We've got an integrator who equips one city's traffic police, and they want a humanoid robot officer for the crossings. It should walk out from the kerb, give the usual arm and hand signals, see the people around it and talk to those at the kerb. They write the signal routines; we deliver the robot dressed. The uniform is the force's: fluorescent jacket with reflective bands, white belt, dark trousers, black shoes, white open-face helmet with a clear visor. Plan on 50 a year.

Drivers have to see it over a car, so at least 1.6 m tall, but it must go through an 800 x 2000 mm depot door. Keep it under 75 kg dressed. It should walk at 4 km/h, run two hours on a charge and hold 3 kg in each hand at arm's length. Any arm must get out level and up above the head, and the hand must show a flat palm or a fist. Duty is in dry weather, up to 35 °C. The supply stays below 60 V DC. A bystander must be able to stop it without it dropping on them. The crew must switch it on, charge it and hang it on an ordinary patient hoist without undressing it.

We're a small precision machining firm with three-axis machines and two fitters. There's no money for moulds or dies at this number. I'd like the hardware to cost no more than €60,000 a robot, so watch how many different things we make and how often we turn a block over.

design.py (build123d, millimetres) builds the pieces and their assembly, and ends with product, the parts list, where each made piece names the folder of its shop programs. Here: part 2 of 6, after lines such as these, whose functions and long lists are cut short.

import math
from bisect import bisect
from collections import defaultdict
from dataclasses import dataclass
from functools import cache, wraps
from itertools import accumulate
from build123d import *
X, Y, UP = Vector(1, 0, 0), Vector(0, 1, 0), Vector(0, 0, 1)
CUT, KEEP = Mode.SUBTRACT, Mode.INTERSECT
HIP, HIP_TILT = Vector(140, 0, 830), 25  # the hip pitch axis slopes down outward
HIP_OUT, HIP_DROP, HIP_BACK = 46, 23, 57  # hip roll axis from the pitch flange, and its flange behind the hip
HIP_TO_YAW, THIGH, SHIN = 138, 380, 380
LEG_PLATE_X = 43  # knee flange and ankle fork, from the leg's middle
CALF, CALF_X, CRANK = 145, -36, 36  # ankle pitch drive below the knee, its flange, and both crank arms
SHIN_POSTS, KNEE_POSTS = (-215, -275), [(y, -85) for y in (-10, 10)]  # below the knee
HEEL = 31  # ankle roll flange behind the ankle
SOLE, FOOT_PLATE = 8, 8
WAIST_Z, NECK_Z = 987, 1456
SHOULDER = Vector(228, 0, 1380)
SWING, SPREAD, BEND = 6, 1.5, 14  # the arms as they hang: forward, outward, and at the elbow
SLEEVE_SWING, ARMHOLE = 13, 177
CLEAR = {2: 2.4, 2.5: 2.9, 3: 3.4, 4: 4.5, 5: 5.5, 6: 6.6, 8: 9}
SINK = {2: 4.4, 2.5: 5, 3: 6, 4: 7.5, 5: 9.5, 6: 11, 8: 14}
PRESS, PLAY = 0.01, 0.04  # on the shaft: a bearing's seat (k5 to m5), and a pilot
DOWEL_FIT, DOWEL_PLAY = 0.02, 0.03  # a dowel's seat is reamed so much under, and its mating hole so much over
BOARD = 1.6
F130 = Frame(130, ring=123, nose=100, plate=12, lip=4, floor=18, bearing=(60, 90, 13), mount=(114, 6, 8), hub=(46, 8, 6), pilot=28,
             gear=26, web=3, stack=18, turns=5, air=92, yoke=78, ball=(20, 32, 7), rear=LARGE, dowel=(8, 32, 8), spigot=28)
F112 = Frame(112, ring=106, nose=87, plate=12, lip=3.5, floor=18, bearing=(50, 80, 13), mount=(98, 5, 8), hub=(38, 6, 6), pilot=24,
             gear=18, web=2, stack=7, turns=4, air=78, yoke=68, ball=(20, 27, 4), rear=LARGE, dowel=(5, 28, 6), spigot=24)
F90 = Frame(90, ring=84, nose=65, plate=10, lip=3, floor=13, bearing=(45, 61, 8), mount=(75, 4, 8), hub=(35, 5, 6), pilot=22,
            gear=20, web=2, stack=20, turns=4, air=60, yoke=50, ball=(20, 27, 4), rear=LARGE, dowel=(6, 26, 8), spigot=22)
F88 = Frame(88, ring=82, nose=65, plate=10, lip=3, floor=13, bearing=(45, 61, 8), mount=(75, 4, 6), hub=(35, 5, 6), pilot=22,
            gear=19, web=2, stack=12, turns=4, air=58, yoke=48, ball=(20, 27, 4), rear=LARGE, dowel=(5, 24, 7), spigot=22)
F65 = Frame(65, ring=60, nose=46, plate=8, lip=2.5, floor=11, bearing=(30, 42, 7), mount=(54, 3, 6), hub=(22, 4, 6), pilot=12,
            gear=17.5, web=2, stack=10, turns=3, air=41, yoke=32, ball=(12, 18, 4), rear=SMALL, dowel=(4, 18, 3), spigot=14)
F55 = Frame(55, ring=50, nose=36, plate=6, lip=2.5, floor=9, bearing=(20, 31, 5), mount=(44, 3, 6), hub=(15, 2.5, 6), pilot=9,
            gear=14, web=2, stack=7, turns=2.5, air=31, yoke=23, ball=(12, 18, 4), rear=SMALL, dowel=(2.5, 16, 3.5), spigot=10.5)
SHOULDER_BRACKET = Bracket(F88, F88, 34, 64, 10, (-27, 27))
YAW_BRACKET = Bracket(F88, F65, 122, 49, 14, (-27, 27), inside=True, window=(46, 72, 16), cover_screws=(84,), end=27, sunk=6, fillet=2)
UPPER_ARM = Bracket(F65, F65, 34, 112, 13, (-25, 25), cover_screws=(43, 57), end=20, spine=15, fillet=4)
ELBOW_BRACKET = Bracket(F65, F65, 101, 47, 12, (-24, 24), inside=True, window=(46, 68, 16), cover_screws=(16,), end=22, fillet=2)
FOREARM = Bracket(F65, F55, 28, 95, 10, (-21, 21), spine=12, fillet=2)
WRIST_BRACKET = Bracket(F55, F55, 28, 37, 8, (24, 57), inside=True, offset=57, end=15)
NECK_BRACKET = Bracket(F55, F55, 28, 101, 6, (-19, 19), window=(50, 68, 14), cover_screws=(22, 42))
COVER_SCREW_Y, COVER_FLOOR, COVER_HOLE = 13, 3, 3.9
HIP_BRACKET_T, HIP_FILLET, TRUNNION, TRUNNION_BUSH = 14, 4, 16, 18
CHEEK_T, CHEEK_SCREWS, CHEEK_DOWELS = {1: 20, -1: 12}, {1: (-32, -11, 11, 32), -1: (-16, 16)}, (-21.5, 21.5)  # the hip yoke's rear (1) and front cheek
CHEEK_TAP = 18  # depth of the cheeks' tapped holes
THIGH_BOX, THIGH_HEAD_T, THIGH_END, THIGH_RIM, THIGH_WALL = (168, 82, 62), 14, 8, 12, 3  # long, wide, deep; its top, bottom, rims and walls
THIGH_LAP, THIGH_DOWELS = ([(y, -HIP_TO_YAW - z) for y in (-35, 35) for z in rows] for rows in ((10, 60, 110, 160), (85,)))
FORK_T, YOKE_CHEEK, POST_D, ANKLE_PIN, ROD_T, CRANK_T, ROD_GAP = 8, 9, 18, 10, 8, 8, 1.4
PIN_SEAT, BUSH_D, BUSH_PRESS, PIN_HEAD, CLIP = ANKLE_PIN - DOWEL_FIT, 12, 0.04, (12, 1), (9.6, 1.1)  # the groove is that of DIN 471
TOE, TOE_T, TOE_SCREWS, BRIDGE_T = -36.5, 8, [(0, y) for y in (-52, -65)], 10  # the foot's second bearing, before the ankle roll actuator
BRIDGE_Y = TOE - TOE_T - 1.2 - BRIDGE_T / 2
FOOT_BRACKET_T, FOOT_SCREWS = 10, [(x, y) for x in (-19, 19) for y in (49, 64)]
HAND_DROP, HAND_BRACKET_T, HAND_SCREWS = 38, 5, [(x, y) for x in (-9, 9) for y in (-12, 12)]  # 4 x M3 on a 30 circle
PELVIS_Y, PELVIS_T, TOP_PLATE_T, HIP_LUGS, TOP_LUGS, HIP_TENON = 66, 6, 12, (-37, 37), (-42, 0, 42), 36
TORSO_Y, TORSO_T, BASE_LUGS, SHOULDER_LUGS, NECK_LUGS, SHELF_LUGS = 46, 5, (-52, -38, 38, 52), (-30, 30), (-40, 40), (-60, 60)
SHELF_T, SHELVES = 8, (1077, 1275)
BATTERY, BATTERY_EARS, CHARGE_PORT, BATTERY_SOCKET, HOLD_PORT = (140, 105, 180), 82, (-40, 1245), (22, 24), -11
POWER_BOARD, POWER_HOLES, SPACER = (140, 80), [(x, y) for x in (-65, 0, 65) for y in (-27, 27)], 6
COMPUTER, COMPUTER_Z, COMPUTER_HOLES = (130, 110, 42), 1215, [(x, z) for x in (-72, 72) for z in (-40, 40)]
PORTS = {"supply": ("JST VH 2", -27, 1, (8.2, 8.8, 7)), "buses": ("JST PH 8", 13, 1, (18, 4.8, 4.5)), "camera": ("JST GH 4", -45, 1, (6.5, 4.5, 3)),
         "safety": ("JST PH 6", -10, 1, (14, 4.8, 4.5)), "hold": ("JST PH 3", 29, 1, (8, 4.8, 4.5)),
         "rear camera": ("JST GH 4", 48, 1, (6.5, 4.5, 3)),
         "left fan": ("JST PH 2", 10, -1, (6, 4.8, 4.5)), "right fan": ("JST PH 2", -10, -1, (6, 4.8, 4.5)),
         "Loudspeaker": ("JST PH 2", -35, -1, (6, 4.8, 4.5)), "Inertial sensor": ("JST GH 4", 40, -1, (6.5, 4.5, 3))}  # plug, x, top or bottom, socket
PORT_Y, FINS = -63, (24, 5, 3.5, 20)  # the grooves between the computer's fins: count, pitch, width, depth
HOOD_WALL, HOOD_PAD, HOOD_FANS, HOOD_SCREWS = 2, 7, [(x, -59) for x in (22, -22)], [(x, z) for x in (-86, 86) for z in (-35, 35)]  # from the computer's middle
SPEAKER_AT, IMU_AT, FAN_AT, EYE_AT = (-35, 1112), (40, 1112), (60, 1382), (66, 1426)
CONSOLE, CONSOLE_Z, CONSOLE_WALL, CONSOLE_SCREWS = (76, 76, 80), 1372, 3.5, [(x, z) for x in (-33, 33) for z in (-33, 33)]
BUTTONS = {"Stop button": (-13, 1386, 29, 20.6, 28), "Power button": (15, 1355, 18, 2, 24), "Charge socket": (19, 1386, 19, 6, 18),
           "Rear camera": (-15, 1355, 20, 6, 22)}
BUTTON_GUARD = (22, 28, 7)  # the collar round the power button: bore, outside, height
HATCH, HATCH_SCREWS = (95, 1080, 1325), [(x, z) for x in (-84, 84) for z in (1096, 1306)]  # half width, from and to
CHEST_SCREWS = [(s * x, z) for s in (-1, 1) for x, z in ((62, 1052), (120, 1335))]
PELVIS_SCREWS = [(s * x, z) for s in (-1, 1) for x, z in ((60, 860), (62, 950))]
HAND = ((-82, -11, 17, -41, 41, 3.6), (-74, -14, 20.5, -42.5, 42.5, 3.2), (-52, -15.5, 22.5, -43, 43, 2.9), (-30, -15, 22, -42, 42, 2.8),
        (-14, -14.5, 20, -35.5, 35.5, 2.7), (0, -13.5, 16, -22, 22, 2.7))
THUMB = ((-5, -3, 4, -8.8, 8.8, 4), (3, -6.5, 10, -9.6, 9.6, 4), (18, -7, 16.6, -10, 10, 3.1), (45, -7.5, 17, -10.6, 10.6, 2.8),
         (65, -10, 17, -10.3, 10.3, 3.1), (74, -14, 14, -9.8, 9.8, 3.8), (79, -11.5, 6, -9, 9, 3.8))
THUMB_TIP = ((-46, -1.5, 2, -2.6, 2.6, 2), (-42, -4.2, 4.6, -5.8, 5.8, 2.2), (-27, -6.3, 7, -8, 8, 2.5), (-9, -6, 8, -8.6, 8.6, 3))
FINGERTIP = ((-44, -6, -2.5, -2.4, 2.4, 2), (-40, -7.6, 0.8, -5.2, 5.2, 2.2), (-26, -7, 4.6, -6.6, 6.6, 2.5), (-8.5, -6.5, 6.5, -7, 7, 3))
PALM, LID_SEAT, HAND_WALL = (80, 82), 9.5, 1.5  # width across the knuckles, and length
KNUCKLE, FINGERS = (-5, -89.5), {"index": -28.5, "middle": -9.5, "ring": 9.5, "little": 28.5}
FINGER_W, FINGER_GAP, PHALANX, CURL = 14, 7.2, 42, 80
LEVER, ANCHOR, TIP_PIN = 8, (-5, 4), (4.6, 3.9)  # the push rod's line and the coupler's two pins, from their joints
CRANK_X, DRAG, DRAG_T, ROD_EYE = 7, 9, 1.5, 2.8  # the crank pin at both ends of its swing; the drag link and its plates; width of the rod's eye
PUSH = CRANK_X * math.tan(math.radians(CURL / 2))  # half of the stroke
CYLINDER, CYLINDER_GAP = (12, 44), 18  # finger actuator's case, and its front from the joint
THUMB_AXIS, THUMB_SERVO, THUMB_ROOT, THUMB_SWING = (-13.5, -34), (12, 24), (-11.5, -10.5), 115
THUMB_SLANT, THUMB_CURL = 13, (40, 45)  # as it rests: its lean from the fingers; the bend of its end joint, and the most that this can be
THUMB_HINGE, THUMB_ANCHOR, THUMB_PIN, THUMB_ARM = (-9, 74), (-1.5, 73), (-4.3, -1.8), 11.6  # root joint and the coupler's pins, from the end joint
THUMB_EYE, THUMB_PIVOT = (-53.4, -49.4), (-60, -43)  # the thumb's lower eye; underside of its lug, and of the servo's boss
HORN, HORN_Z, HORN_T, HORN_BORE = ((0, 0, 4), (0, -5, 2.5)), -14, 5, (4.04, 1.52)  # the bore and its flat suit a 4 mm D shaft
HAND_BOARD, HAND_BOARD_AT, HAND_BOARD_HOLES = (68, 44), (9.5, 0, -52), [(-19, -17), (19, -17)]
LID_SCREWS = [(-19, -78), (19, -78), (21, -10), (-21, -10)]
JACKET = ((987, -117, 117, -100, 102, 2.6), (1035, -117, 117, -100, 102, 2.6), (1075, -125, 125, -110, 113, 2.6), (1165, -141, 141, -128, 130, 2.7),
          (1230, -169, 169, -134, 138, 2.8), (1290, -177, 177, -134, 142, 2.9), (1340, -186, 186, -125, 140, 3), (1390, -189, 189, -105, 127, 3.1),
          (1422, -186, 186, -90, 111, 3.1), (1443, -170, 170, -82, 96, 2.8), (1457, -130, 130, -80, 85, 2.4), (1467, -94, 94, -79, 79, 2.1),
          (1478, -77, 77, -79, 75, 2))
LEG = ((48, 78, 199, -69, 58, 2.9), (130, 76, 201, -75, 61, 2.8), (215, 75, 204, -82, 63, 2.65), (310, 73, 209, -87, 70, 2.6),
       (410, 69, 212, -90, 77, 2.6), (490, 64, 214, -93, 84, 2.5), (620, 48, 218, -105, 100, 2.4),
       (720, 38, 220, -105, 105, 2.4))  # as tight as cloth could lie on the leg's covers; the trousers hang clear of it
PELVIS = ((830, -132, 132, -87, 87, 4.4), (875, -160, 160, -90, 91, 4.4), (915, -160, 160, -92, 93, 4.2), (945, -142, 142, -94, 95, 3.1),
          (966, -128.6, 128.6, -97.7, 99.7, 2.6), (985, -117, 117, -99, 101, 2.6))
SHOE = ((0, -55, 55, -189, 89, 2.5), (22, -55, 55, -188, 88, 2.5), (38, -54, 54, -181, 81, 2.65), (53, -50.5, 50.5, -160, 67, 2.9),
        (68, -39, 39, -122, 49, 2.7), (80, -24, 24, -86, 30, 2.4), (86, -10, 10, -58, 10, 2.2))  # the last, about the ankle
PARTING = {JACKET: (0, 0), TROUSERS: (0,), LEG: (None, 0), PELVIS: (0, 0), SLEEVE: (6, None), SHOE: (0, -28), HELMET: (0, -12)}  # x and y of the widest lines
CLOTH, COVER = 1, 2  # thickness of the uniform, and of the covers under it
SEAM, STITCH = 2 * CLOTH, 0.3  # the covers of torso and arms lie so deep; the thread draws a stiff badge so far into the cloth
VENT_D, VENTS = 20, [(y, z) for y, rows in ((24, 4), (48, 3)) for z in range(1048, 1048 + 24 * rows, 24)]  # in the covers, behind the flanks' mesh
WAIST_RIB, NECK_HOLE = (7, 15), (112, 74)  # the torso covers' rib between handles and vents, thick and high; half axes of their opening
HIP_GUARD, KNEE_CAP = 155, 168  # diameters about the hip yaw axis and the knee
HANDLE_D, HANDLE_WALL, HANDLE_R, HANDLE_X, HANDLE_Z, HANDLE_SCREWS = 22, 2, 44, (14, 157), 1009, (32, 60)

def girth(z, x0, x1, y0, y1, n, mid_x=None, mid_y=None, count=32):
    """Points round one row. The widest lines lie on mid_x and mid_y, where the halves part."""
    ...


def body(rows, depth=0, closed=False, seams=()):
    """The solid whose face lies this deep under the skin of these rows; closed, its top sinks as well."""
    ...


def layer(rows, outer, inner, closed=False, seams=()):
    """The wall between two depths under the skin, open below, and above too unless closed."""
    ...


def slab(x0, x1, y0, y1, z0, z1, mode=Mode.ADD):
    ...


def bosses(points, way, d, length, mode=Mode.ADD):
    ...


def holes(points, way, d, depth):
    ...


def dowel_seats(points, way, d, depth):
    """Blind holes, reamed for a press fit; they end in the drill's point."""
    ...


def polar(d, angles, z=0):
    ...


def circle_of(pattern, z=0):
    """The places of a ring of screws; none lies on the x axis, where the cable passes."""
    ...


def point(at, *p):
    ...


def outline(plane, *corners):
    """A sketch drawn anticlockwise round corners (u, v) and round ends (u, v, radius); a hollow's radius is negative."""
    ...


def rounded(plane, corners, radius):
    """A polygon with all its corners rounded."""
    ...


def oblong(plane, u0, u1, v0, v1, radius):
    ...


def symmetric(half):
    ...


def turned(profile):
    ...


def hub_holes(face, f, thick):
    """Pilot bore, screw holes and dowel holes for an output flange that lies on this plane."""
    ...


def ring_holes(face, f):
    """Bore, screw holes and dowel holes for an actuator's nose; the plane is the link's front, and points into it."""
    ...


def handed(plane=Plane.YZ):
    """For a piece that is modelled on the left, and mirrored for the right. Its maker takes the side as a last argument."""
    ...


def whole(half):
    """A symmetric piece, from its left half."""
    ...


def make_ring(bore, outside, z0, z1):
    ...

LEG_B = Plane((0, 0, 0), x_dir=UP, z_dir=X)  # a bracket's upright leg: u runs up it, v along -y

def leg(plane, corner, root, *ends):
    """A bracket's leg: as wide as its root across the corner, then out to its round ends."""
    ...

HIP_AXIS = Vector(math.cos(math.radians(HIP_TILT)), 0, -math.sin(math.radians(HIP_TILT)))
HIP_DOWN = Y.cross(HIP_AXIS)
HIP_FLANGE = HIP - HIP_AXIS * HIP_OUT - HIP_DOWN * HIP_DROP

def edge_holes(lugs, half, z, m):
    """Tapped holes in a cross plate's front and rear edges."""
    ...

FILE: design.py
@handed(Plane.XZ)
def make_hip_bracket():
    """A fork on the hip pitch flange: the hip roll flange lies on its rear leg, and its front leg holds the trunnion."""
    t, root, span = HIP_BRACKET_T, (-37, 49), 2 * HIP_BACK
    with BuildPart() as part:
        extrude(leg(LEG_B, t + HIP_FILLET, (-root[1], -root[0]), (HIP_OUT, -HIP_DROP, 25.5)), span, X)
        extrude(oblong(Plane.XZ, t, span - t, t, 2 * HIP_OUT, HIP_FILLET), span, both=True, mode=CUT)
        hub_holes(Plane((HIP_BACK, 0, 0), X, UP), F130, t)
        hub_holes(hub := Plane((0, HIP_DROP, HIP_OUT), UP, X), F90, t)
        holes([hub.origin + X * span], -X, TRUNNION - DOWEL_FIT, t)
        holes([hub.from_local_coords(p) for p in circle_of(F90.hub, span)], -X, 9, t)  # the key's way to the hip roll flange
    return part.part


CHEEK_HIGH = HIP_TO_YAW - 1 - F112.plate


def cheek_feet(face, xs):
    """Places under a cheek, from the hip yaw axis."""
    return [Vector(x, face * (HIP_BACK + 1 + CHEEK_T[face] / 2)) for x in xs]


def make_hip_yoke():
    """Holds the hip yaw actuator, and hangs on a cheek at each end. Its x points forward."""
    back, front = (HIP_BACK + 1 + CHEEK_T[face] for face in (1, -1))
    with BuildPart() as part:
        extrude(outline(Plane.XY, (4 - back, -36, 4), (0, 0, F112.d / 2), (front - 4, -21, 4), (front - 4, 21, 4), (0, 0, F112.d / 2), (4 - back, 36, 4)), F112.plate)
        ring_holes(Plane.XY, F112)
        screws = [(-p.Y, p.X) for face, xs in CHEEK_SCREWS.items() for p in cheek_feet(face, xs)]
        holes(screws, UP, CLEAR[6], F112.plate)
        holes(screws, UP, SINK[6], 6)
        holes([(-p.Y, p.X) for p in cheek_feet(1, CHEEK_DOWELS)], UP, 6 + DOWEL_PLAY, F112.plate)
    return part.part


def make_rear_cheek():
    """Holds the hip roll actuator. Its x points up; the cable to the hip yaw actuator passes its window."""
    t = CHEEK_T[1]
    with BuildPart() as part:
        extrude(outline(Plane.XY, (0, 0, F90.d / 2), (-72, 96, -60), (1 - CHEEK_HIGH, 39, 1), (1 - CHEEK_HIGH, -39, 1), (-72, -96, -60)), t)
        slab(-F90.d / 2 - 1, F90.d, -F90.d, F90.d, F90.plate, t, CUT)
        ring_holes(Plane.XY, F90)
        extrude(oblong(Plane.XY, 22 - CHEEK_HIGH, -56, -19, 19, 10), t, mode=CUT)
        holes([(-CHEEK_HIGH, y, t / 2) for y in CHEEK_SCREWS[1]], X, 6, CHEEK_TAP)
        dowel_seats([(-CHEEK_HIGH, y, t / 2) for y in CHEEK_DOWELS], X, 6, 8)
    return part.part


def make_front_cheek():
    """Its bush runs on the trunnion, so that the hip pitch torque can't tilt the hip roll bearing."""
    t = CHEEK_T[-1]
    with BuildPart() as part:
        extrude(outline(Plane.XY, (0, 0, 17), (1 - CHEEK_HIGH, 24, 1), (1 - CHEEK_HIGH, -24, 1)), t)
        extrude(outline(Plane.XY, (-32, 0, 8), (-96, 0, 11)), t, mode=CUT)
        holes([(0, 0)], UP, TRUNNION_BUSH, t)
        holes([(-CHEEK_HIGH, y, t / 2) for y in CHEEK_SCREWS[-1]], X, 6, CHEEK_TAP)
        holes([(z, x) for x, z in HIP_COVER_SCREWS], UP, 3, t)
    return part.part


THIGH_PLATE_X = LEG_PLATE_X - 1 - F130.plate  # its inner face


def make_thigh_head():
    """A box under the hip yaw flange, which the thigh plate closes. Its x points down the leg, and its open side lies on z = 0."""
    (long, wide, deep), half = THIGH_BOX, THIGH_BOX[1] / 2 - THIGH_RIM
    with BuildPart() as part:
        slab(0, long, -wide / 2, wide / 2, 0, deep)
        extrude(oblong(Plane.XY, THIGH_HEAD_T, long - THIGH_END, -half, half, 7.5), deep - THIGH_WALL, mode=CUT)
        for s in (-1, 1):
            extrude(oblong(Plane.XZ.offset(-s * wide / 2), THIGH_HEAD_T, long - THIGH_END, 18, deep - THIGH_WALL, 8), THIGH_RIM - THIGH_WALL, Y * -s, mode=CUT)
        hub_holes(Plane((0, 0, THIGH_PLATE_X), Y, X), F112, THIGH_HEAD_T)
        holes([(long, 0, THIGH_PLATE_X)], -X, 50, 2 * THIGH_END)  # the key's way to the flange
        extrude(outline(Plane.XY.offset(deep), (long - 56, 0, 13), (long - 26, 0, 13)), -THIGH_WALL, mode=CUT)  # the cable's way to the knee
        holes([(-z - HIP_TO_YAW, y) for y, z in THIGH_LAP], UP, 6, 14)
        dowel_seats([(-z - HIP_TO_YAW, y) for y, z in THIGH_DOWELS], UP, 6, 8)
        holes([(-z - HIP_TO_YAW, y, deep) for y, z in THIGH_SCREWS[-1]], -UP, 3, 8)
    return part.part


HIP_COVER_SCREWS = [(s * x, z) for s in (-1, 1) for x, z in ((14.5, -55), (16.5, -98))]  # from the hip
THIGH_SCREWS = {1: [(-35, -173), (35, -173), (-35, -273)], -1: [(-30, -146), (30, -146), (-30, -302), (30, -302)]}  # the outer and the inner cover's
SHIN_SCREWS = {1: [(-26, -112), (0, -245)], -1: [(0, -245), (0, -293)]}  # from the knee
FLAT = Plane((0, 0, 0), x_dir=-Y, z_dir=UP)  # a leg plate as drawn: u across the leg, v up it, which is the piece's x


def make_thigh_plate():
    top, t, half = THIGH - HIP_TO_YAW - 2, F130.plate, THIGH_BOX[1] / 2
    with BuildPart() as part:
        extrude(outline(FLAT, (0, 0, F130.d / 2), (half + 21, 67, -20), (half - 3, top - 4, 4), (3 - half, top - 4, 4), (-half - 21, 67, -20)), t)
        ring_holes(Plane.XY, F130)
        extrude(oblong(FLAT, -25, 25, 98, top - 12, 10), t - 4, UP, mode=CUT)
        holes([(THIGH + z, y) for y, z in THIGH_LAP], UP, CLEAR[6], t)
        holes([(THIGH + z, y) for y, z in THIGH_LAP], UP, SINK[6], 6)
        holes([(THIGH + z, y) for y, z in THIGH_DOWELS], UP, 6 + DOWEL_PLAY, t)
        holes({(THIGH + z, s * y) for y, z in THIGH_SCREWS[1] for s in (-1, 1)}, UP, 3, t)
    return part.part


def make_shin_plate():
    """With the calf plate and the posts above and below the ankle pitch actuator it makes a closed frame."""
    t, level, posts = F130.plate, KNEE_POSTS[0][1], [*[(z, 0) for z in SHIN_POSTS], *[(z, y) for y, z in KNEE_POSTS]]
    with BuildPart() as part:
        extrude(outline(FLAT, (0, 0, 44), (-24, level, 20), (0, -SHIN, 16), (24, level, 20)), t)
        hub_holes(Plane.XY, F130, t)
        holes(circle_of(F130.hub, t), -UP, SINK[8], 6)
        for s in (-1, 1):  # cable windows
            extrude(outline(FLAT, (s * 28, level + 14, 8), (s * 28, level - 8, 8)), t, mode=CUT)
        extrude(outline(FLAT, (0, -CALF + 6, 10), (0, -192, 9)), t, mode=CUT)
        holes(posts, UP, CLEAR[6], t)
        holes([(*p, t) for p in posts], -UP, SINK[6], 6)
        holes({(z, s * y) for y, z in SHIN_SCREWS[1] for s in (-1, 1)}, UP, 3, t)
        holes([(-SHIN, 0)], UP, BUSH_D, t)
    return part.part


CALF_PAD = LEG_PLATE_X + CALF_X + 1
POST_LENGTH = LEG_PLATE_X - CALF_X - 1 - F88.plate


def make_calf_plate():
    """Holds the ankle pitch actuator; the fork plate lies on its pad, clear of the crank."""
    with BuildPart() as part:
        ring, ears = (0, 0, F88.d / 2), [(-y, CALF + z, 11) for y, z in KNEE_POSTS]
        extrude(outline(FLAT.offset(-CALF_PAD), ring, *ears, ring, (0, CALF + SHIN_POSTS[1], 11)), F88.plate + CALF_PAD)
        slab(-52, CALF, -50, 50, -CALF_PAD, 0, CUT)
        holes([(CALF + z, y) for y, z in KNEE_POSTS], UP, CLEAR[6], F88.plate)
        ring_holes(Plane.XY, F88)
        holes([(CALF + z, 0, -CALF_PAD) for z in SHIN_POSTS], UP, CLEAR[6], F88.plate + CALF_PAD)
    return part.part


def make_fork_plate():
    with BuildPart() as part:
        extrude(outline(FLAT, (0, SHIN_POSTS[0], 15), (0, -SHIN, 13)), FORK_T)
        holes([(z, 0) for z in SHIN_POSTS], UP, CLEAR[6], FORK_T)
        holes([(z, 0, FORK_T) for z in SHIN_POSTS], -UP, SINK[6], 3)
        holes([(z, y) for y, z in SHIN_SCREWS[-1]], UP, 3, FORK_T)
        holes([(-SHIN, 0)], UP, BUSH_D, FORK_T)
    return part.part


SHIN_POST = [(0, 0), (POST_D / 2, 0, 0.5), (POST_D / 2, POST_LENGTH, 0.5), (0, POST_LENGTH)]


def make_shin_post():
    with BuildPart() as part:
        turned(SHIN_POST)
        holes([(0, 0, 0)], UP, 6, 14)
        holes([(0, 0, POST_LENGTH)], -UP, 6, 14)
    return part.part


def make_ankle_yoke():
    """A channel round the ankle roll actuator: its web lies on x = 0, and its cheeks carry the pitch pins, the push rod and the bridge."""
    half, pivot, cheek = LEG_PLATE_X - 1, HEEL - 1, YOKE_CHEEK
    with BuildPart() as part:
        slab(0, F65.plate, -F65.d / 2, F65.d / 2, -half, half)
        for s in (-1, 1):
            extrude(leg(Plane.XY.offset(s * half), F65.plate, (-F65.d / 2, F65.d / 2), (pivot - BRIDGE_Y, 0, 8)), cheek, UP * -s)
            holes([(pivot - BRIDGE_Y, 0, s * half)], UP * -s, CLEAR[5], cheek)
            holes([(pivot - BRIDGE_Y, 0, s * half)], UP * -s, SINK[5], 5)
        holes([(pivot, 0, half)], -UP, PIN_SEAT, 2 * half)
        holes([(pivot + CRANK, 0, half)], -UP, ANKLE_PIN, 2 * half)
        ring_holes(Plane.YZ, F65)
    return part.part


def make_ankle_bridge():
    """Closes the yoke. Its screws are tightened once its bush has found the toe bracket's pin."""
    half = LEG_PLATE_X - 1 - YOKE_CHEEK
    with BuildPart() as part:
        extrude(rounded(Plane.XY, symmetric([(8, -half), (12, -9), (12, 9), (8, half)]), 2), BRIDGE_T)
        holes([(0, 0)], UP, BUSH_D, BRIDGE_T)
        edge_holes([0], half, BRIDGE_T / 2, 5)
    return part.part


def make_ankle_crank():
    with BuildPart() as part:
        extrude(outline(Plane.XY, (0, 0, 26), (CRANK, 0, 11)), CRANK_T)
        hub_holes(Plane.XY, F88, CRANK_T)
        holes(circle_of(F88.hub, CRANK_T), -UP, SINK[5], CRANK_T / 2 + 0.5)
        holes([(CRANK, 0)], UP, ANKLE_PIN, CRANK_T)
        holes([(CRANK, 0)], UP, PIN_HEAD[0] + 1, PIN_HEAD[1])
    return part.part


def make_push_rod():
    long = SHIN - CALF
    with BuildPart() as part:
        extrude(outline(Plane.XY, (0, 0, 9), (long, 0, 9)), ROD_T)
        holes([(0, 0), (long, 0)], UP, BUSH_D, ROD_T)
    return part.part


ROD_X = CALF_X - CRANK_T - ROD_GAP  # the push rod's face that lies toward the crank
ROD_PINS = {"Crank pin": (CALF_X - PIN_HEAD[1], CRANK_T - PIN_HEAD[1]), "Yoke pin": (1 + YOKE_CHEEK - LEG_PLATE_X, YOKE_CHEEK)}  # x under the head, and the seat


def clip_seat(name):
    return ROD_PINS[name][0] - ROD_X + ROD_T + 0.2


def rod_pin_profile(name):
    (head, high), seat, tight, free, end = PIN_HEAD, ROD_PINS[name][1], (ANKLE_PIN + PLAY) / 2, ANKLE_PIN / 2, clip_seat(name) + 2.4
    foot = [(0, -high), (head / 2, -high), (head / 2, 0)] if name == "Crank pin" else [(0, 0)]  # the ankle roll actuator passes the yoke's pin
    return [*foot, (tight, 0), (tight, seat - 0.5), (free, seat), (free, end, 0.4), (0, end)]


def make_rod_pin(name):
    """Pressed through its lever from behind, flush or up to its head; a circlip keeps the push rod on it."""
    with BuildPart() as part:
        turned(rod_pin_profile(name))
        add(make_ring(CLIP[0], BUSH_D, clip_seat(name), clip_seat(name) + CLIP[1]), mode=CUT)
    return part.part


def make_circlip():
    with BuildPart() as part:
        add(make_ring(CLIP[0], 13.2, 0, 1))
        slab(0, BUSH_D, -0.75, 0.75, 0, 1, CUT)
    return part.part


def make_bush(length, pin=ANKLE_PIN):
    bore, outside, flange, collar = (pin + PLAY) / 2, (pin + 2 + BUSH_PRESS) / 2, pin / 2 + 4, 0.9
    with BuildPart() as part:
        turned([(bore, -collar), (flange, -collar), (flange, 0), (outside, 0), (outside, length - 1, 0.3), (bore, length - 1)])
    return part.part


def make_foot_plate():
    with BuildPart() as part:
        extrude(outline(Plane.XY, (0, -150, 31), (8, -80, 43), (8, -20, 43), (4, 48, 28), (-4, 48, 28), (-8, -20, 43), (-8, -80, 43)), FOOT_PLATE)
        for s in (-1, 1):
            extrude(outline(Plane.XY.offset(3), (s * 23, -82, 16), (s * 23, 4, 16)), FOOT_PLATE, mode=CUT)
        holes(FOOT_SCREWS + TOE_SCREWS, UP, 5, FOOT_PLATE)
    return part.part


ANKLE_Z = HIP.Z - THIGH - SHIN


def make_foot_bracket():
    t, a = FOOT_BRACKET_T, ANKLE_Z - SOLE - FOOT_PLATE
    with BuildPart() as part:
        extrude(leg(Plane.XY, t, (-28, 28), (a, 0, 19)), t, UP)
        extrude(leg(LEG_B, t, (-28, 28), (33, -19, 7), (33, 19, 7)), t, X)
        hub_holes(Plane((a, 0, 0), X, UP), F65, t)
        holes([(0, x, y - HEEL) for x, y in FOOT_SCREWS], X, CLEAR[5], t)
    return part.part


def make_toe_bracket():
    t, a = TOE_T, ANKLE_Z - SOLE - FOOT_PLATE
    with BuildPart() as part:
        extrude(leg(Plane.XY, FOOT_BRACKET_T, (-15, 15), (a, 0, 12)), t, UP)
        extrude(leg(LEG_B, t, (-15, 15), (TOE - TOE_SCREWS[-1][1], 0, 8)), FOOT_BRACKET_T, X)
        holes([(a, 0)], UP, PIN_SEAT, t)
        holes([(0, x, TOE - y) for x, y in TOE_SCREWS], X, CLEAR[5], FOOT_BRACKET_T)
    return part.part


def make_sole():
    with BuildPart() as part:
        with BuildSketch():
            with BuildLine():
                Spline(girth(*SHOE[0], *PARTING[SHOE]), periodic=True)
            make_face()
        extrude(amount=SOLE, dir=UP)
    return part.part


# ---------------------------------------------------------------- torso frame and what it carries
SHOULDER_X = SHOULDER.X - SHOULDER_BRACKET.b
TORSO_BOLTS = {5: [*[(x, WAIST_Z + 6) for x in BASE_LUGS], *[(s * (SHOULDER_X - 6), SHOULDER.Z + z) for s in (-1, 1) for z in SHOULDER_LUGS]],
               4: [*[(x, NECK_Z - 6) for x in NECK_LUGS], *[(x, z + SHELF_T / 2) for x in SHELF_LUGS for z in SHELVES]]}
BATTERY_Z = SHELVES[0] + SHELF_T
FAN_HOLES = [(-16, -16), (16, 16)]  # two of the four on a 40 mm fan's 32 square


def make_torso_base():
    with BuildPart() as part:
        extrude(oblong(Plane.XY, -60, 60, -TORSO_Y, TORSO_Y, 3), F88.plate)
        ring_holes(Plane.XY, F88)
        edge_holes(BASE_LUGS, TORSO_Y, F88.plate / 2, 5)
    return part.part


def make_shoulder_plate():
    with BuildPart() as part:
        extrude(rounded(Plane.XY, symmetric([(37, -TORSO_Y), (44, -18), (44, 18), (37, TORSO_Y)]), 3), F88.plate)
        ring_holes(Plane.XY, F88)
        edge_holes(SHOULDER_LUGS, TORSO_Y, F88.plate / 2, 5)
    return part.part


def make_neck_plate():
    with BuildPart() as part:
        extrude(oblong(Plane.XY, -47, 47, -TORSO_Y, TORSO_Y, 3), 10)
        holes([(0, 0, F55.plate)], UP, F55.d + 1, 4)
        ring_holes(Plane.XY, F55)
        edge_holes(NECK_LUGS, TORSO_Y, 5, 4)
    return part.part


def make_shelf():
    """One carries the battery, the other the power board."""
    with BuildPart() as part:
        extrude(oblong(Plane.XY, -72, 72, -TORSO_Y, TORSO_Y, 3), SHELF_T)
        extrude(oblong(Plane.XY, -56, 56, -20, 20, 10), SHELF_T, mode=CUT)
        holes(POWER_HOLES, UP, 3, SHELF_T)
        edge_holes(SHELF_LUGS, TORSO_Y, SHELF_T / 2, 4)
    return part.part


def torso_taps(rear):
    """Tapped holes of the front or rear plate, by thread."""
    if rear:
        return {3: [*CHEST_SCREWS, *HATCH_SCREWS, *[(x, CONSOLE_Z + z) for x, z in CONSOLE_SCREWS],
                    *[(s * FAN_AT[0] + u, FAN_AT[1] + v) for s in (-1, 1) for u, v in FAN_HOLES]],
                4: [(s * BATTERY_EARS, BATTERY_Z + BATTERY[2] / 2) for s in (-1, 1)]}
    return {3: [*CHEST_SCREWS, *[(x, COMPUTER_Z + z) for x, z in HOOD_SCREWS], *[(x + s * 25, z) for s in (-1, 1) for x, z in (SPEAKER_AT, IMU_AT)]],
            4: [(x, COMPUTER_Z + z) for x, z in COMPUTER_HOLES]}


def make_torso_plate(rear):
    """Front or rear wall of the torso; y is the height above the floor."""
    half = [(70, WAIST_Z + 0.5), (72, 1035), (94, 1080), (94, 1255), (SHOULDER_X + 1, 1338), (SHOULDER_X + 1, 1417), (52, NECK_Z)]
    with BuildPart() as part:
        extrude(rounded(Plane.XY, symmetric(half), 6), TORSO_T)
        if rear:
            extrude(oblong(Plane.XY, -BATTERY[0] / 2 - 1, BATTERY[0] / 2 + 1, BATTERY_Z, BATTERY_Z + BATTERY[2] + 1, 3), TORSO_T, mode=CUT)
            extrude(oblong(Plane.XY, -48, 48, 1286, 1330, 6), TORSO_T, mode=CUT)
            holes([(s * FAN_AT[0], FAN_AT[1]) for s in (-1, 1)], UP, 35, TORSO_T)
            holes([(s * EYE_AT[0], EYE_AT[1]) for s in (-1, 1)], UP, CLEAR[8], TORSO_T)
        else:
            extrude(oblong(Plane.XY, -55, 55, 1150, 1262, 12), TORSO_T, mode=CUT)
            extrude(rounded(Plane.XY, symmetric([(62, 1296), (125, 1365), (125, 1398), (40, 1428)]), 12), TORSO_T, mode=CUT)
        holes([(s * x, HANDLE_Z) for s in (-1, 1) for x in HANDLE_SCREWS], UP, CLEAR[6], TORSO_T)
        for m, places in TORSO_BOLTS.items():
            holes(places, UP, CLEAR[m], TORSO_T)
        for m, places in torso_taps(rear).items():
            holes(places, UP, m, TORSO_T)
    return part.part


def make_battery():
    """Its ears lie on z = 0, and it reaches down into the torso; y is up."""
    w, deep, high = BATTERY
    with BuildPart() as part:
        extrude(oblong(Plane.XY.offset(10), -w / 2, w / 2, -high / 2, high / 2, 6), -deep)
        extrude(outline(Plane.XY, (-BATTERY_EARS, 0, 8), (BATTERY_EARS, 0, 8)), 5)
        holes([(s * BATTERY_EARS, 0) for s in (-1, 1)], UP, CLEAR[4], 5)
        with Locations((0, high / 2, 5)):
            Box(6, 9, 4.8, mode=CUT)  # JST PH socket of its main switch
        with Locations((-HOLD_PORT, high / 2, 5)):
            Box(8, 9, 4.8, mode=CUT)  # and of the line by which the computer holds that switch on
        with Locations((-CHARGE_PORT[0], CHARGE_PORT[1] - BATTERY_Z - high / 2, 10)):
            Box(10.6, 5.6, 12, mode=CUT)  # XT30 socket of its charge input
        extrude(oblong(Plane.XZ, -55, 55, 0, 44, 10) - oblong(Plane.XZ, -47, 47, 0, 36, 4), 8, both=True)  # handle
    return part.part


def make_computer():
    w, high, deep = COMPUTER
    with BuildPart() as part:
        extrude(oblong(Plane.XY, -w / 2, w / 2, -high / 2, high / 2, 5), deep)
        extrude(oblong(Plane.XY, -79, 79, -48, 48, 3), 3)
        holes(COMPUTER_HOLES, UP, CLEAR[4], 3)
        with Locations((0, 0, deep)), GridLocations(FINS[1], 0, FINS[0], 1):
            Box(FINS[2], high, 2 * FINS[3], mode=CUT)
        for _, x, end, (wide, thick, depth) in PORTS.values():
            with Locations((x, end * high / 2, -PORT_Y - TORSO_Y - TORSO_T)):
                Box(wide, 2 * depth, thick, mode=CUT)
    return part.part


HOOD_FACE = COMPUTER[2] + 0.4  # its underside, over the fins' tips
HOOD_INSERTS = [(x + u, y + v, HOOD_FACE + HOOD_PAD) for x, y in HOOD_FANS for u, v in FAN_HOLES]


def make_computer_hood():
    """Closes the fins to a duct. Two fans take the air that comes in at the flanks, and blow it up through the fins toward the outlet fans; y is up."""
    (w, high, deep), wall, (x, y) = COMPUTER, HOOD_WALL, HOOD_FANS[0]
    foot, floor, mouth = y - 22, deep - FINS[3], -high / 2 - 0.4
    with BuildPart() as part:
        extrude(oblong(Plane.XY.offset(HOOD_FACE), -w / 2, w / 2, foot, high / 2, 4), wall)
        extrude(oblong(Plane.XY.offset(HOOD_FACE), -x - 22, x + 22, foot, y + 22, 4), HOOD_PAD)
        extrude(oblong(Plane.XY.offset(floor - wall), -w / 2, w / 2, foot, mouth, 4), HOOD_FACE - floor + wall)
        slab(4 - w / 2, w / 2 - 4, foot + wall, mouth, floor, HOOD_FACE, CUT)
        for u, v in HOOD_SCREWS:
            extrude(outline(Plane.XY.offset(HOOD_FACE), (u, v, 5.5), (0.6 * u, v, 12)), wall)
        bosses(HOOD_SCREWS, UP, 11, HOOD_FACE)
        holes(HOOD_SCREWS, UP, COVER_HOLE, COVER_FLOOR)
        holes([(*p, COVER_FLOOR) for p in HOOD_SCREWS], UP, 6.8, deep)
        holes([(*p, HOOD_FACE) for p in HOOD_FANS], UP, 37, HOOD_PAD)
        holes(HOOD_INSERTS, -UP, 4, HOOD_PAD)
    return part.part


def make_eared_unit(round_body):
    """Loudspeaker or inertial sensor, with two ears 50 apart."""
    with BuildPart() as part:
        extrude(outline(Plane.XY, (-25, 0, 5), (25, 0, 5)), 3)
        bosses([(0, 0)], UP, 40, 20) if round_body else slab(-18, 18, -16, 16, 0, 14)
        holes([(-25, 0), (25, 0)], UP, CLEAR[3], 3)
    return part.part


def make_fan():
    with BuildPart() as part:
        extrude(oblong(Plane.XY, -20, 20, -20, 20, 3), 10)
        holes([(0, 0)], UP, 37, 10)
        bosses([(0, 0)], UP, 18, 10)
        with PolarLocations(0, 2, angular_range=180), Locations((0, 0, 9)):
            Box(38, 3, 2)
        holes([(u, v) for u in (-16, 16) for v in (-16, 16)], UP, CLEAR[3], 10)
    return part.part


def make_button(name):
    *_, d, high, deep = BUTTONS[name]
    head = [(10, 0), (10, high - 9), (d / 2, high - 9), (d / 2, high, 3)] if name == "Stop button" else [(d / 2, 0), (d / 2, high, 1)]
    with BuildPart() as part:
        turned([(0, -deep), (8, -deep), (8, 0), *head, (0, high)])
        if name == "Charge socket":
            holes(polar(6, (0, 180), high), -UP, 2.5, 10)
        if name == "Rear camera":  # its lens stands out, to see past the jacket
            with Locations((0, 0, high - 3)):
                Sphere(6)
    return part.part


def make_console():
    """Lifts the buttons, the charge socket and the rear camera out through the jacket. y is up; their leads leave by its open lower side."""
    (w, high, deep), wall = CONSOLE, CONSOLE_WALL
    with BuildPart() as part:
        extrude(oblong(Plane.XY, -w / 2, w / 2, -high / 2, high / 2, 5), deep)
        slab(wall - w / 2, w / 2 - wall, 10 - high / 2, high / 2 - 10, 0, deep - wall, CUT)
        slab(10 - w / 2, w / 2 - 10, -high, high / 2 - wall, 0, deep - wall, CUT)
        slab(10 - w / 2, w / 2 - 10, -high / 2, wall - high / 2, deep - 14, deep)
        x, z, *_ = BUTTONS["Power button"]
        add(Pos(-x, z - CONSOLE_Z) * make_ring(*BUTTON_GUARD[:2], deep, deep + BUTTON_GUARD[2]))
        holes(CONSOLE_SCREWS, UP, COVER_HOLE, COVER_FLOOR)
        holes([(x, y, COVER_FLOOR) for x, y in CONSOLE_SCREWS], UP, 6.4, deep)
        holes([(-x, z - CONSOLE_Z) for x, z, *_ in BUTTONS.values()], UP, 16.2, deep)  # panel hole of a 16 mm button
    return part.part


def make_nut(m, flats, high):
    """Those without a nylon insert are set with thread locker."""
    with BuildPart() as part:
        with BuildSketch():
            RegularPolygon(flats / 2, 6, major_radius=False)
            Circle(m / 2, mode=CUT)
        extrude(amount=high)
    return part.part


def make_lifting_eye():
    with BuildPart() as part:  # DIN 580 M8
        turned([(0, -13), (4, -13, 0.8), (4, 0), (10, 0), (9, 6), (0, 6)])
        with Locations(Plane((0, 0, 18.5), z_dir=X)):
            Torus(14, 4)
    return part.part


def make_camera():
    with BuildPart() as part:
        extrude(oblong(Plane.XZ, -45, 45, 0, 25, 10), 12.5, both=True)
        holes([(x, -12.5, 12.5) for x in (-30, -12, 20, 32)], Y, 8, 1)
        holes([(-22.5, 0), (22.5, 0)], UP, 3, 5)
        slab(8.8, 15.2, 9.5, 13, 9.8, 14.2, CUT)  # JST GH socket
    return part.part


def make_display():
    with BuildPart() as part:
        extrude(oblong(Plane.XZ, -27, 27, -62, 0, 3), 8)
        slab(-5, 5, -4.5, 0, -32.4, -27.6, CUT)  # JST PH socket
    return part.part


def make_power_board():
    w, deep = POWER_BOARD
    with BuildPart() as part:
        slab(-w / 2, w / 2, -deep / 2, deep / 2, 0, BOARD)
        holes(POWER_HOLES, UP, 3.2, BOARD)
    return part.part


HANDLE_Y = TORSO_Y + TORSO_T + HANDLE_D / 2


def make_handle():
    x0, x1 = HANDLE_X
    with BuildPart() as part:
        with BuildLine() as path:
            FilletPolyline((x0, -HANDLE_Y), (x1, -HANDLE_Y), (x1, HANDLE_Y), (x0, HANDLE_Y), radius=HANDLE_R)
        with BuildSketch(Plane((x0, -HANDLE_Y, 0), z_dir=X)):
            Circle(HANDLE_D / 2)
            Circle(HANDLE_D / 2 - HANDLE_WALL, mode=CUT)
        sweep(path=path.line)
        holes([(x, -HANDLE_Y - HANDLE_D) for x in HANDLE_SCREWS], Y, CLEAR[6], 2 * (HANDLE_Y + HANDLE_D))
    return part.part


PLUG_R, PLUG_LONG = HANDLE_D / 2 - HANDLE_WALL - 0.1, 56
HANDLE_PLUG = [(0, 0), (PLUG_R, 0, 0.5), (PLUG_R, PLUG_LONG, 1), (0, PLUG_LONG)]
PLUG_HOLES = [Vector(-PLUG_R, 0, x - HANDLE_X[0]) for x in HANDLE_SCREWS]


def make_handle_plug():
    """Fills the handle's tube where the screws clamp it."""
    with BuildPart() as part:
        turned(HANDLE_PLUG)
        holes(PLUG_HOLES, X, CLEAR[6], 2 * PLUG_R)
    return part.part


# ---------------------------------------------------------------- the hand; a finger hangs along -z from its joint, and curls toward -x
@handed(Plane.XZ)
def make_palm():
    (wide, long), seat, (kx, kz), (tx, ty) = PALM, LID_SEAT, KNUCKLE, THUMB_AXIS
    ball = THUMB_SERVO[0] / 2 + 2
    with BuildPart() as part:
        slab(-BIG, seat, -BIG, BIG, 2 - long, BIG)
        slab(seat, 13, -16, 16, -9, BIG)  # wrist boss
        add(body(HAND), mode=KEEP)
        for y in (-38, -19, 0, 19, 38):  # lugs between the fingers
            extrude(outline(Plane.XZ.offset(-y), (kx, kz, 5), (kx + 8, 3 - long), (kx + 2, 16 - long), (kx + ANCHOR[0], kz + ANCHOR[1], 3.5)), 1.9, both=True)
        bosses([(tx, ty, -15)], -UP, 2 * ball, -15 - THUMB_PIVOT[0])  # the ball of the thumb, round its servo
        with Locations((tx, ty, THUMB_PIVOT[0])):
            Sphere(ball, arc_size2=0, align=None)
        holes([(kx, -wide, kz)], Y, 3, 2 * wide)
        holes([(kx + ANCHOR[0], -wide, kz + ANCHOR[1])], Y, 2, 2 * wide)
        with BuildPart(mode=CUT):  # room for the leads
            slab(-12, seat, ty + ball + 1, BIG, -26, -13)
            slab(-3, seat, -BIG, 0, -26, -13)
            add(body(HAND, HAND_WALL), mode=KEEP)
        slab(-7, 4, -30, -24.5, -14, 0, CUT)
        for y in FINGERS.values():  # actuator pockets, and the way of each rod
            slab(kx + LEVER - CYLINDER[0] / 2, seat, y - 6.1, y + 6.1, kz + CYLINDER_GAP, -20, CUT)
            slab(kx + LEVER - 3.6, seat, y - 3.6, y + 3.6, kz, -20, CUT)
        holes([(0, 0, 0)], -UP, 12, 14)
        holes(HAND_SCREWS, -UP, 4, 7)
        holes([(tx, ty, 0)], -UP, 19, 15)  # the thumb's base swings here, above its servo
        holes([(tx, ty, THUMB_PIVOT[1])], -UP, 2 * ball + 0.4, THUMB_PIVOT[1] - THUMB_EYE[0] + 0.4)
        holes([(tx, ty, THUMB_PIVOT[0])], UP, 3, 22)
        holes([(tx, ty, THUMB_PIVOT[0])], -UP, 4, 9)  # the pin's way in
        holes([(tx, ty, -15)], -UP, THUMB_SERVO[0] + 0.1, THUMB_SERVO[1])
        slab(tx + 1, tx + 6, ty, ty + 14, -25, -13, CUT)
        holes([(seat, y, z) for y, z in LID_SCREWS] + [(seat, y, HAND_BOARD_AT[2] + z) for y, z in HAND_BOARD_HOLES], -X, 1.7, 7)
    return part.part


@handed(Plane.XZ)
def make_hand_back():
    with BuildPart() as part:
        add(body(HAND))
        with BuildPart(mode=CUT):
            add(body(HAND, HAND_WALL))
            slab(0, BIG, -BIG, BIG, 7 - PALM[1], -13.5, KEEP)
        slab(LID_SEAT, BIG, -BIG, BIG, -BIG, BIG, KEEP)
        slab(LID_SEAT, 13.3, -16.3, 16.3, -14, 1, CUT)
        holes([(LID_SEAT, y, z) for y, z in LID_SCREWS], X, 2.5, 14)
        holes([(LID_SEAT + 1.6, y, z) for y, z in LID_SCREWS], X, 4.8, 14)
    return part.part


def make_hand_board():
    w, long = HAND_BOARD
    with BuildPart() as part:
        slab(-w / 2, w / 2, -long / 2, long / 2, 0, BOARD)
        holes(HAND_BOARD_HOLES, UP, 2.7, BOARD)
    return part.part

def knuckle_fork():
    """The forked root of a finger or thumb tip. It is a crank: the drag link's pin turns in both cheeks."""
    extrude(outline(Plane.XZ, (0, 0, 3.6), (-3.4, -9), (7.5, -9), (CRANK_X, PUSH, 2.8)), FINGER_W / 2, both=True)
    holes([(CRANK_X, -FINGER_W, PUSH)], Y, 2.2, 2 * FINGER_W)
    slab(-12, 12, -FINGER_GAP / 2, FINGER_GAP / 2, -14, 12, CUT)
    holes([(0, -FINGER_W, 0)], Y, 3.2, 2 * FINGER_W)


def make_drag_plate():
    """Two are pressed on two pins, like a chain's outer link. It leans 7 degrees at most, so the rod takes little side load."""
    with BuildPart() as part:
        extrude(outline(Plane.XY, (0, 0, 2.5), (DRAG, 0, 2.5)), DRAG_T)
        holes([(0, 0), (DRAG, 0)], UP, 2 - DOWEL_FIT, DRAG_T)
    return part.part


def make_finger_link():
    with BuildPart() as part:
        extrude(outline(Plane.XZ, (-3.4, -9), (-7.5, -16), (0, -PHALANX, 6.5), (7.5, -9)), FINGER_W / 2, both=True)
        fillet([e for e in part.edges() if e.length > 20], 2.5)
        knuckle_fork()
        slab(-5.2, 5.7, -FINGER_GAP / 2, FINGER_GAP / 2, -PHALANX, 0, CUT)
        slab(-12, 12, -FINGER_GAP / 2, FINGER_GAP / 2, -PHALANX - 10, -PHALANX + 12, CUT)
        holes([(0, -FINGER_W, -PHALANX)], Y, 3, 2 * FINGER_W)
    return part.part


def make_fingertip():
    tongue = FINGER_GAP / 2 - 0.3
    with BuildPart() as part:
        add(body(FINGERTIP))
        extrude(outline(Plane.XZ, (0, 0, 4), (-4, -9), (6, -9), (*TIP_PIN, 2.5)), tongue, both=True)
        slab(-10, 10, -1.1, 1.1, -8, 10, CUT)  # the coupler's slit
        holes([(0, -tongue, 0)], Y, 3.2, 2 * tongue)
        holes([(TIP_PIN[0], -tongue, TIP_PIN[1])], Y, 2, 2 * tongue)
    return part.part


COUPLER = Vector(TIP_PIN[0] - ANCHOR[0], 0, TIP_PIN[1] - PHALANX - ANCHOR[1])


def make_finger_coupler():
    with BuildPart() as part:
        edge = [(0, 0, 2.1), (3.2, -3.1, -2), (COUPLER.length - 3.2, -3.1, -2)]
        extrude(outline(Plane.XY, *edge, *[(COUPLER.length - u, -v, r) for u, v, r in edge]), 1.5)
        holes([(0, 0), (COUPLER.length, 0)], UP, 2.1, 1.5)
    return part.part


THUMB_JOINT = Pos(0, *THUMB_ROOT) * Rot(-THUMB_SLANT, 0, 0) * Rot(0, 0, -90) * Pos(-THUMB_HINGE[0], 0, -THUMB_HINGE[1])  # from the thumb's swing axis
THUMB_COUPLER = point(Rot(0, THUMB_CURL[0], 0), THUMB_PIN[0], 0, THUMB_PIN[1]) - Vector(THUMB_ANCHOR[0], 0, THUMB_ANCHOR[1])


def make_thumb_base():
    """Swings about z on its servo and on a pin below it. Its arm carries the root joint and the coupler's anchor."""
    anchor, (low, high), top = point(THUMB_JOINT, THUMB_ANCHOR[0], 0, THUMB_ANCHOR[1]), THUMB_EYE, HORN_Z + HORN_T + 2
    with BuildPart() as part:
        extrude(outline(Plane.YZ, (0, HORN_Z), (0, top), (THUMB_ROOT[0] - 2, top), (anchor.Y, anchor.Z, 2.8), (THUMB_ROOT[0] - 2, HORN_Z)), THUMB_ARM / 2, both=True)
        bosses([(0, 0, HORN_Z)], UP, THUMB_ARM, top - HORN_Z)
        extrude(oblong(Plane.XY.offset(low), -4.4, 4.4, -13, -8.6, 1.5), HORN_Z - low)
        extrude(outline(Plane.XY.offset(low), (0, 0, 4.4), (-4.4, -11), (4.4, -11)), high - low)
        holes([(0, 0, low)], UP, 3.3, 5)
        extrude(outline(Plane.XY.offset(HORN_Z), *[(x, y, r + 0.2) for x, y, r in HORN]), HORN_T, mode=CUT)
        slab(-HORN[0][2] - 0.2, HORN[0][2] + 0.2, 0, THUMB_ARM, HORN_Z, HORN_Z + HORN_T, CUT)  # the horn slides in here
        slab(-1.1, 1.1, -BIG, anchor.Y + 3, HORN_Z, top, CUT)
        holes([(-THUMB_ARM, *THUMB_ROOT)], X, 3.2, 2 * THUMB_ARM)
        holes([anchor - X * THUMB_ARM], X, 2, 2 * THUMB_ARM)
    return part.part


def make_thumb_link():
    """Houses the actuator that bends the tip; the coupler in its slit then bends the root joint by two thirds as much."""
    top, end = CYLINDER_GAP + CYLINDER[1], FINGER_W / 2 + 0.3
    with BuildPart() as part:
        add(body(THUMB))
        slab(LEVER - 6.1, LEVER + 6.1, -6.1, 6.1, CYLINDER_GAP, BIG, CUT)
        slab(LEVER - 4, LEVER + 3.6, -3.6, 3.6, 0, top, CUT)
        slab(-BIG, LEVER, -6.1, 6.1, top, BIG, CUT)  # its two forks
        slab(0, BIG, -6.1, 6.1, top + 4, BIG, CUT)
        slab(-BIG, BIG, -end, end, -BIG, 11, CUT)
        slab(-BIG, THUMB_ANCHOR[0] + 2.3, -1.1, 1.1, 0, BIG, CUT)
        holes([(x, -20, z) for x, z in ((0, 0), THUMB_HINGE)], Y, 3, 40)
        holes([(THUMB_ANCHOR[0], -20, THUMB_ANCHOR[1]), (math.hypot(CRANK_X, PUSH), -20, 0)], Y, 2.8, 40)  # two pins go in through these
    return part.part


def make_thumb_coupler():
    with BuildPart() as part:
        extrude(outline(Plane.XY, (0, 0, 2.1), (THUMB_COUPLER.length, 0, 2.1)), 1.5)
        holes([(0, 0), (THUMB_COUPLER.length, 0)], UP, 2.1, 1.5)
    return part.part


def make_thumb_horn():
    """Takes the servo's torque on its flat, and gives it to the thumb's base along its arm."""
    d, flat = HORN_BORE
    with BuildPart() as part:
        extrude(outline(Plane.XY, *HORN), HORN_T)
        holes([(0, 0)], UP, d, HORN_T)
        slab(-d / 2, d / 2, flat, d / 2 + 0.2, 0, HORN_T)
    return part.part


def make_thumb_tip():
    with BuildPart() as part:
        add(body(THUMB_TIP))
        extrude(outline(Plane.XZ, (0, 0, 3), (*THUMB_PIN, 2.4), (-3.4, -9), (0, -9)), FINGER_W / 2, both=True)
        knuckle_fork()
        holes([(THUMB_PIN[0], -FINGER_W, THUMB_PIN[1])], Y, 2, 2 * FINGER_W)
    return part.part


def make_finger_actuator():
    w, long = CYLINDER
    with BuildPart() as part:
        extrude(oblong(Plane.XY, -w / 2, w / 2, -w / 2, w / 2, 1.5), long)
        holes([(0, 0)], UP, 4.1, 28)
    return part.part


def make_actuator_rod():
    with BuildPart() as part:
        bosses([(0, 0, 1)], UP, 4, 29)
        bosses([(0, -ROD_EYE / 2, 0)], Y, 5, ROD_EYE)
        for s in (-1, 1):
            slab(-3, 3, s * ROD_EYE / 2, s * 3, 0, 3, CUT)
        holes([(0, -3, 0)], Y, 2 + PLAY, 6)
    return part.part


def make_thumb_servo():
    d, long = THUMB_SERVO
    with BuildPart() as part:
        turned([(0, -long), (d / 2, -long, 0.5), (d / 2, 0), (2.05, 0), (2.05, -4), (0, -4)])
    return part.part


def make_thumb_servo_shaft():
    with BuildPart() as part:
        bosses([(0, 0, -4)], UP, 4, 10)
        slab(-2, 2, 1.5, 2.2, 0.5, 6, CUT)
    return part.part


# ---------------------------------------------------------------- where the left limbs' links lie
def onward(b, hub):
    """A bracket's place on this flange, and the place of the actuator that it holds."""
    at = hub * (Rot(180, 0, 0) * Pos(-b.a, 0, -b.thick) if b.inside else Pos(-b.a, 0, 0))
    return at, at * Location(Plane((-1, b.offset, b.b), UP, -X))


def spot(origin, z, x):
    return Location(Plane(origin, x, z))


# Each arm axis: the bracket on its flange, how that is clocked, and the joint's angle as the robot stands
ARM = {"shoulder pitch": (SHOULDER_BRACKET, 0, -SWING), "shoulder roll": (YAW_BRACKET, 90, SPREAD), "shoulder yaw": (UPPER_ARM, -90, 0),
       "elbow": (ELBOW_BRACKET, 180, -BEND), "wrist yaw": (FOREARM, 0, 0), "wrist pitch": (WRIST_BRACKET, 90, 0)}
ARM_DRIVE, ARM_HUB, ARM_LINK = {}, {}, {}
next_drive = spot((SHOULDER_X, 0, SHOULDER.Z), X, Y)
for axis, (bracket, clock, angle) in ARM.items():
    ARM_DRIVE[axis], ARM_HUB[axis] = next_drive, next_drive * Rot(0, 0, clock + angle)
    ARM_LINK[axis], next_drive = onward(bracket, ARM_HUB[axis])
ARM_DRIVE["wrist roll"], ARM_HUB["wrist roll"] = next_drive, next_drive * Rot(0, 0, -90)
ARM_LINK["wrist roll"] = ARM_HUB["wrist roll"] * Rot(180, 0, 0) * Pos(-HAND_DROP, 0, -HAND_BRACKET_T)
HAND_AT = ARM_LINK["wrist roll"] * spot((0, 0, WRIST_BRACKET.a + 1 + HAND_BRACKET_T), X, Y)
SLEEVE_AT = Pos(SHOULDER) * Rot(-SLEEVE_SWING, 0, 0)
KNEE, ANKLE = HIP - UP * THIGH, HIP - UP * (THIGH + SHIN)
NECK_DRIVE = spot((0, 0, NECK_Z), UP, -X)
NECK_LINK, NOD_DRIVE = onward(NECK_BRACKET, NECK_DRIVE)
NOD_Z = NECK_Z + NECK_BRACKET.b
BIG = 2000


# ---------------------------------------------------------------- covers under the uniform
def screw_wells(seats, out, room, deep=False):
    """A well for each cover screw, from its seat on the frame out into the wall; the deep ones are stouter."""
    for seat in seats:
        add(Solid.make_cylinder(6.3 if deep else 4.8, 300, Plane(seat, z_dir=out)) & room)
    holes(seats, out, COVER_HOLE, COVER_FLOOR)
    holes([Vector(seat) + out * COVER_FLOOR for seat in seats], out, 6.8, 300)


DUCT_Y = TORSO_Y + TORSO_T + 13.5  # just clear of the fans' screws


def chest_seats(face, screws=CHEST_SCREWS):
    return [Vector(x, face * (TORSO_Y + TORSO_T), z) for x, z in screws]


def hatch_outline(gap):
    half, low, high = HATCH
    return oblong(Plane.XZ, gap - half, half - gap, low + gap, high - gap, 10 - gap)


def make_torso_cover(face):
    """The chest (-1) or the back (1). Air comes in round the handles and through the flanks' knit, and leaves at the back;
    the loudspeaker sounds through the cloth."""
    thick, high = WAIST_RIB
    with BuildPart() as half:
        add(layer(JACKET, SEAM, SEAM + COVER))
        slab(0, SHOULDER_X - 2, face * 0.2, face * BIG, WAIST_Z + 1, 1461, KEEP)
        with BuildPart():
            add(layer(JACKET, SEAM + COVER / 2, SEAM + thick))
            slab(0, BIG, face * 0.2, face * BIG, HANDLE_Z + 12, HANDLE_Z + 12 + high, KEEP)
        with BuildSketch(Plane.XY.offset(EYE_AT[1])):
            Ellipse(*NECK_HOLE)
        extrude(amount=BIG, mode=CUT)
        slab(130, BIG, -TORSO_Y - 16, TORSO_Y + 16, 1195, 1330, CUT)
        slab(60, BIG, -HANDLE_Y - 12, HANDLE_Y + 12, 0, HANDLE_Z + 12, CUT)
        holes([(90, face * y, z) for y, z in VENTS], X, VENT_D, 60)
        screw_wells([seat for seat in chest_seats(face) if seat.X > 0], Y * face, room := body(JACKET, SEAM + COVER / 2), deep=True)
        if face > 0:
            extrude(hatch_outline(0), BIG, Y, mode=CUT)
            u, v = CONSOLE[0] / 2 + 0.6, CONSOLE[1] / 2 + 0.6
            extrude(oblong(Plane.XZ, -u, u, CONSOLE_Z - v, CONSOLE_Z + v, 5.6), BIG, Y, mode=CUT)
            mouth, (x, z) = Plane.XZ.offset(-DUCT_Y), FAN_AT  # a duct from each fan, and a way for each sling's hook
            add(Solid.extrude((oblong(mouth, x - 20, x + 20, z - 20, z + 20, 4) - oblong(mouth, x - 18, x + 18, z - 18, z + 18, 2)).face(), Y * 100) & room)
            extrude(oblong(Plane.XZ.offset(-TORSO_Y), EYE_AT[0] - 16, EYE_AT[0] + 16, EYE_AT[1] - 14, EYE_AT[1] + 32, 6), BIG, Y, mode=CUT)
    with BuildPart() as part:
        add(whole(half.part))
        with BuildSketch(Plane.XZ):
            with Locations([(s * FAN_AT[0], FAN_AT[1]) for s in (-1, 1)] if face > 0 else [SPEAKER_AT]), GridLocations(0, 9, 1, 4):
                Rectangle(34 if face > 0 else 44, 5)
        extrude(amount=BIG, both=True, mode=CUT)
    return part.part


def make_battery_hatch():
    with BuildPart() as part:
        add(layer(JACKET, CLOTH, CLOTH + COVER))
        extrude(hatch_outline(0.6), BIG, Y, mode=KEEP)
        screw_wells(chest_seats(1, HATCH_SCREWS), Y, body(JACKET, CLOTH + COVER / 2), deep=True)
    return part.part


def pelvis_seats(face):
    return [Vector(x, face * (PELVIS_Y + PELVIS_T), z) for x, z in PELVIS_SCREWS]


def make_pelvis_cover(face):
    low, high = (HIP_FLANGE - HIP_AXIS * 2 + HIP_DOWN * w for w in (80, -160))
    with BuildPart() as part:
        add(layer(PELVIS, 0, COVER))
        extrude(rounded(Plane.XZ.offset(-0.2 * face), symmetric([(low.X, low.Z), (high.X, high.Z)]), 0), BIG, Y * face, mode=KEEP)
        screw_wells(pelvis_seats(face), Y * face, body(PELVIS, COVER / 2))
    return part.part


def leg_seats(thigh, half):
    if thigh:
        return [HIP + (THIGH_PLATE_X + (F130.plate if half > 0 else -THIGH_BOX[2]), y, z) for y, z in THIGH_SCREWS[half]]
    return [KNEE + (half * (LEG_PLATE_X + (F130.plate if half > 0 else FORK_T)), y, z) for y, z in SHIN_SCREWS[half]]


def knee_front(depth):
    """What lies before and below the knee cap, down to this depth under it."""
    r = KNEE_CAP / 2 - depth
    sketch = outline(Plane.YZ, (-200, KNEE.Z - r), (30, KNEE.Z - r), (0, KNEE.Z, -r), (-r, KNEE.Z + 20), (-200, KNEE.Z + 300))
    return Solid.extrude(sketch.face(), X * 2 * HIP.X)


@cache
def thigh_shell():
    """The knee cap curves in about the knee's axis."""
    with BuildPart() as part:
        add(layer(LEG, CLOTH, CLOTH + COVER))
        add(knee_front(COVER) & body(LEG, CLOTH + COVER / 2))
        add(knee_front(0), mode=CUT)
    return part.part
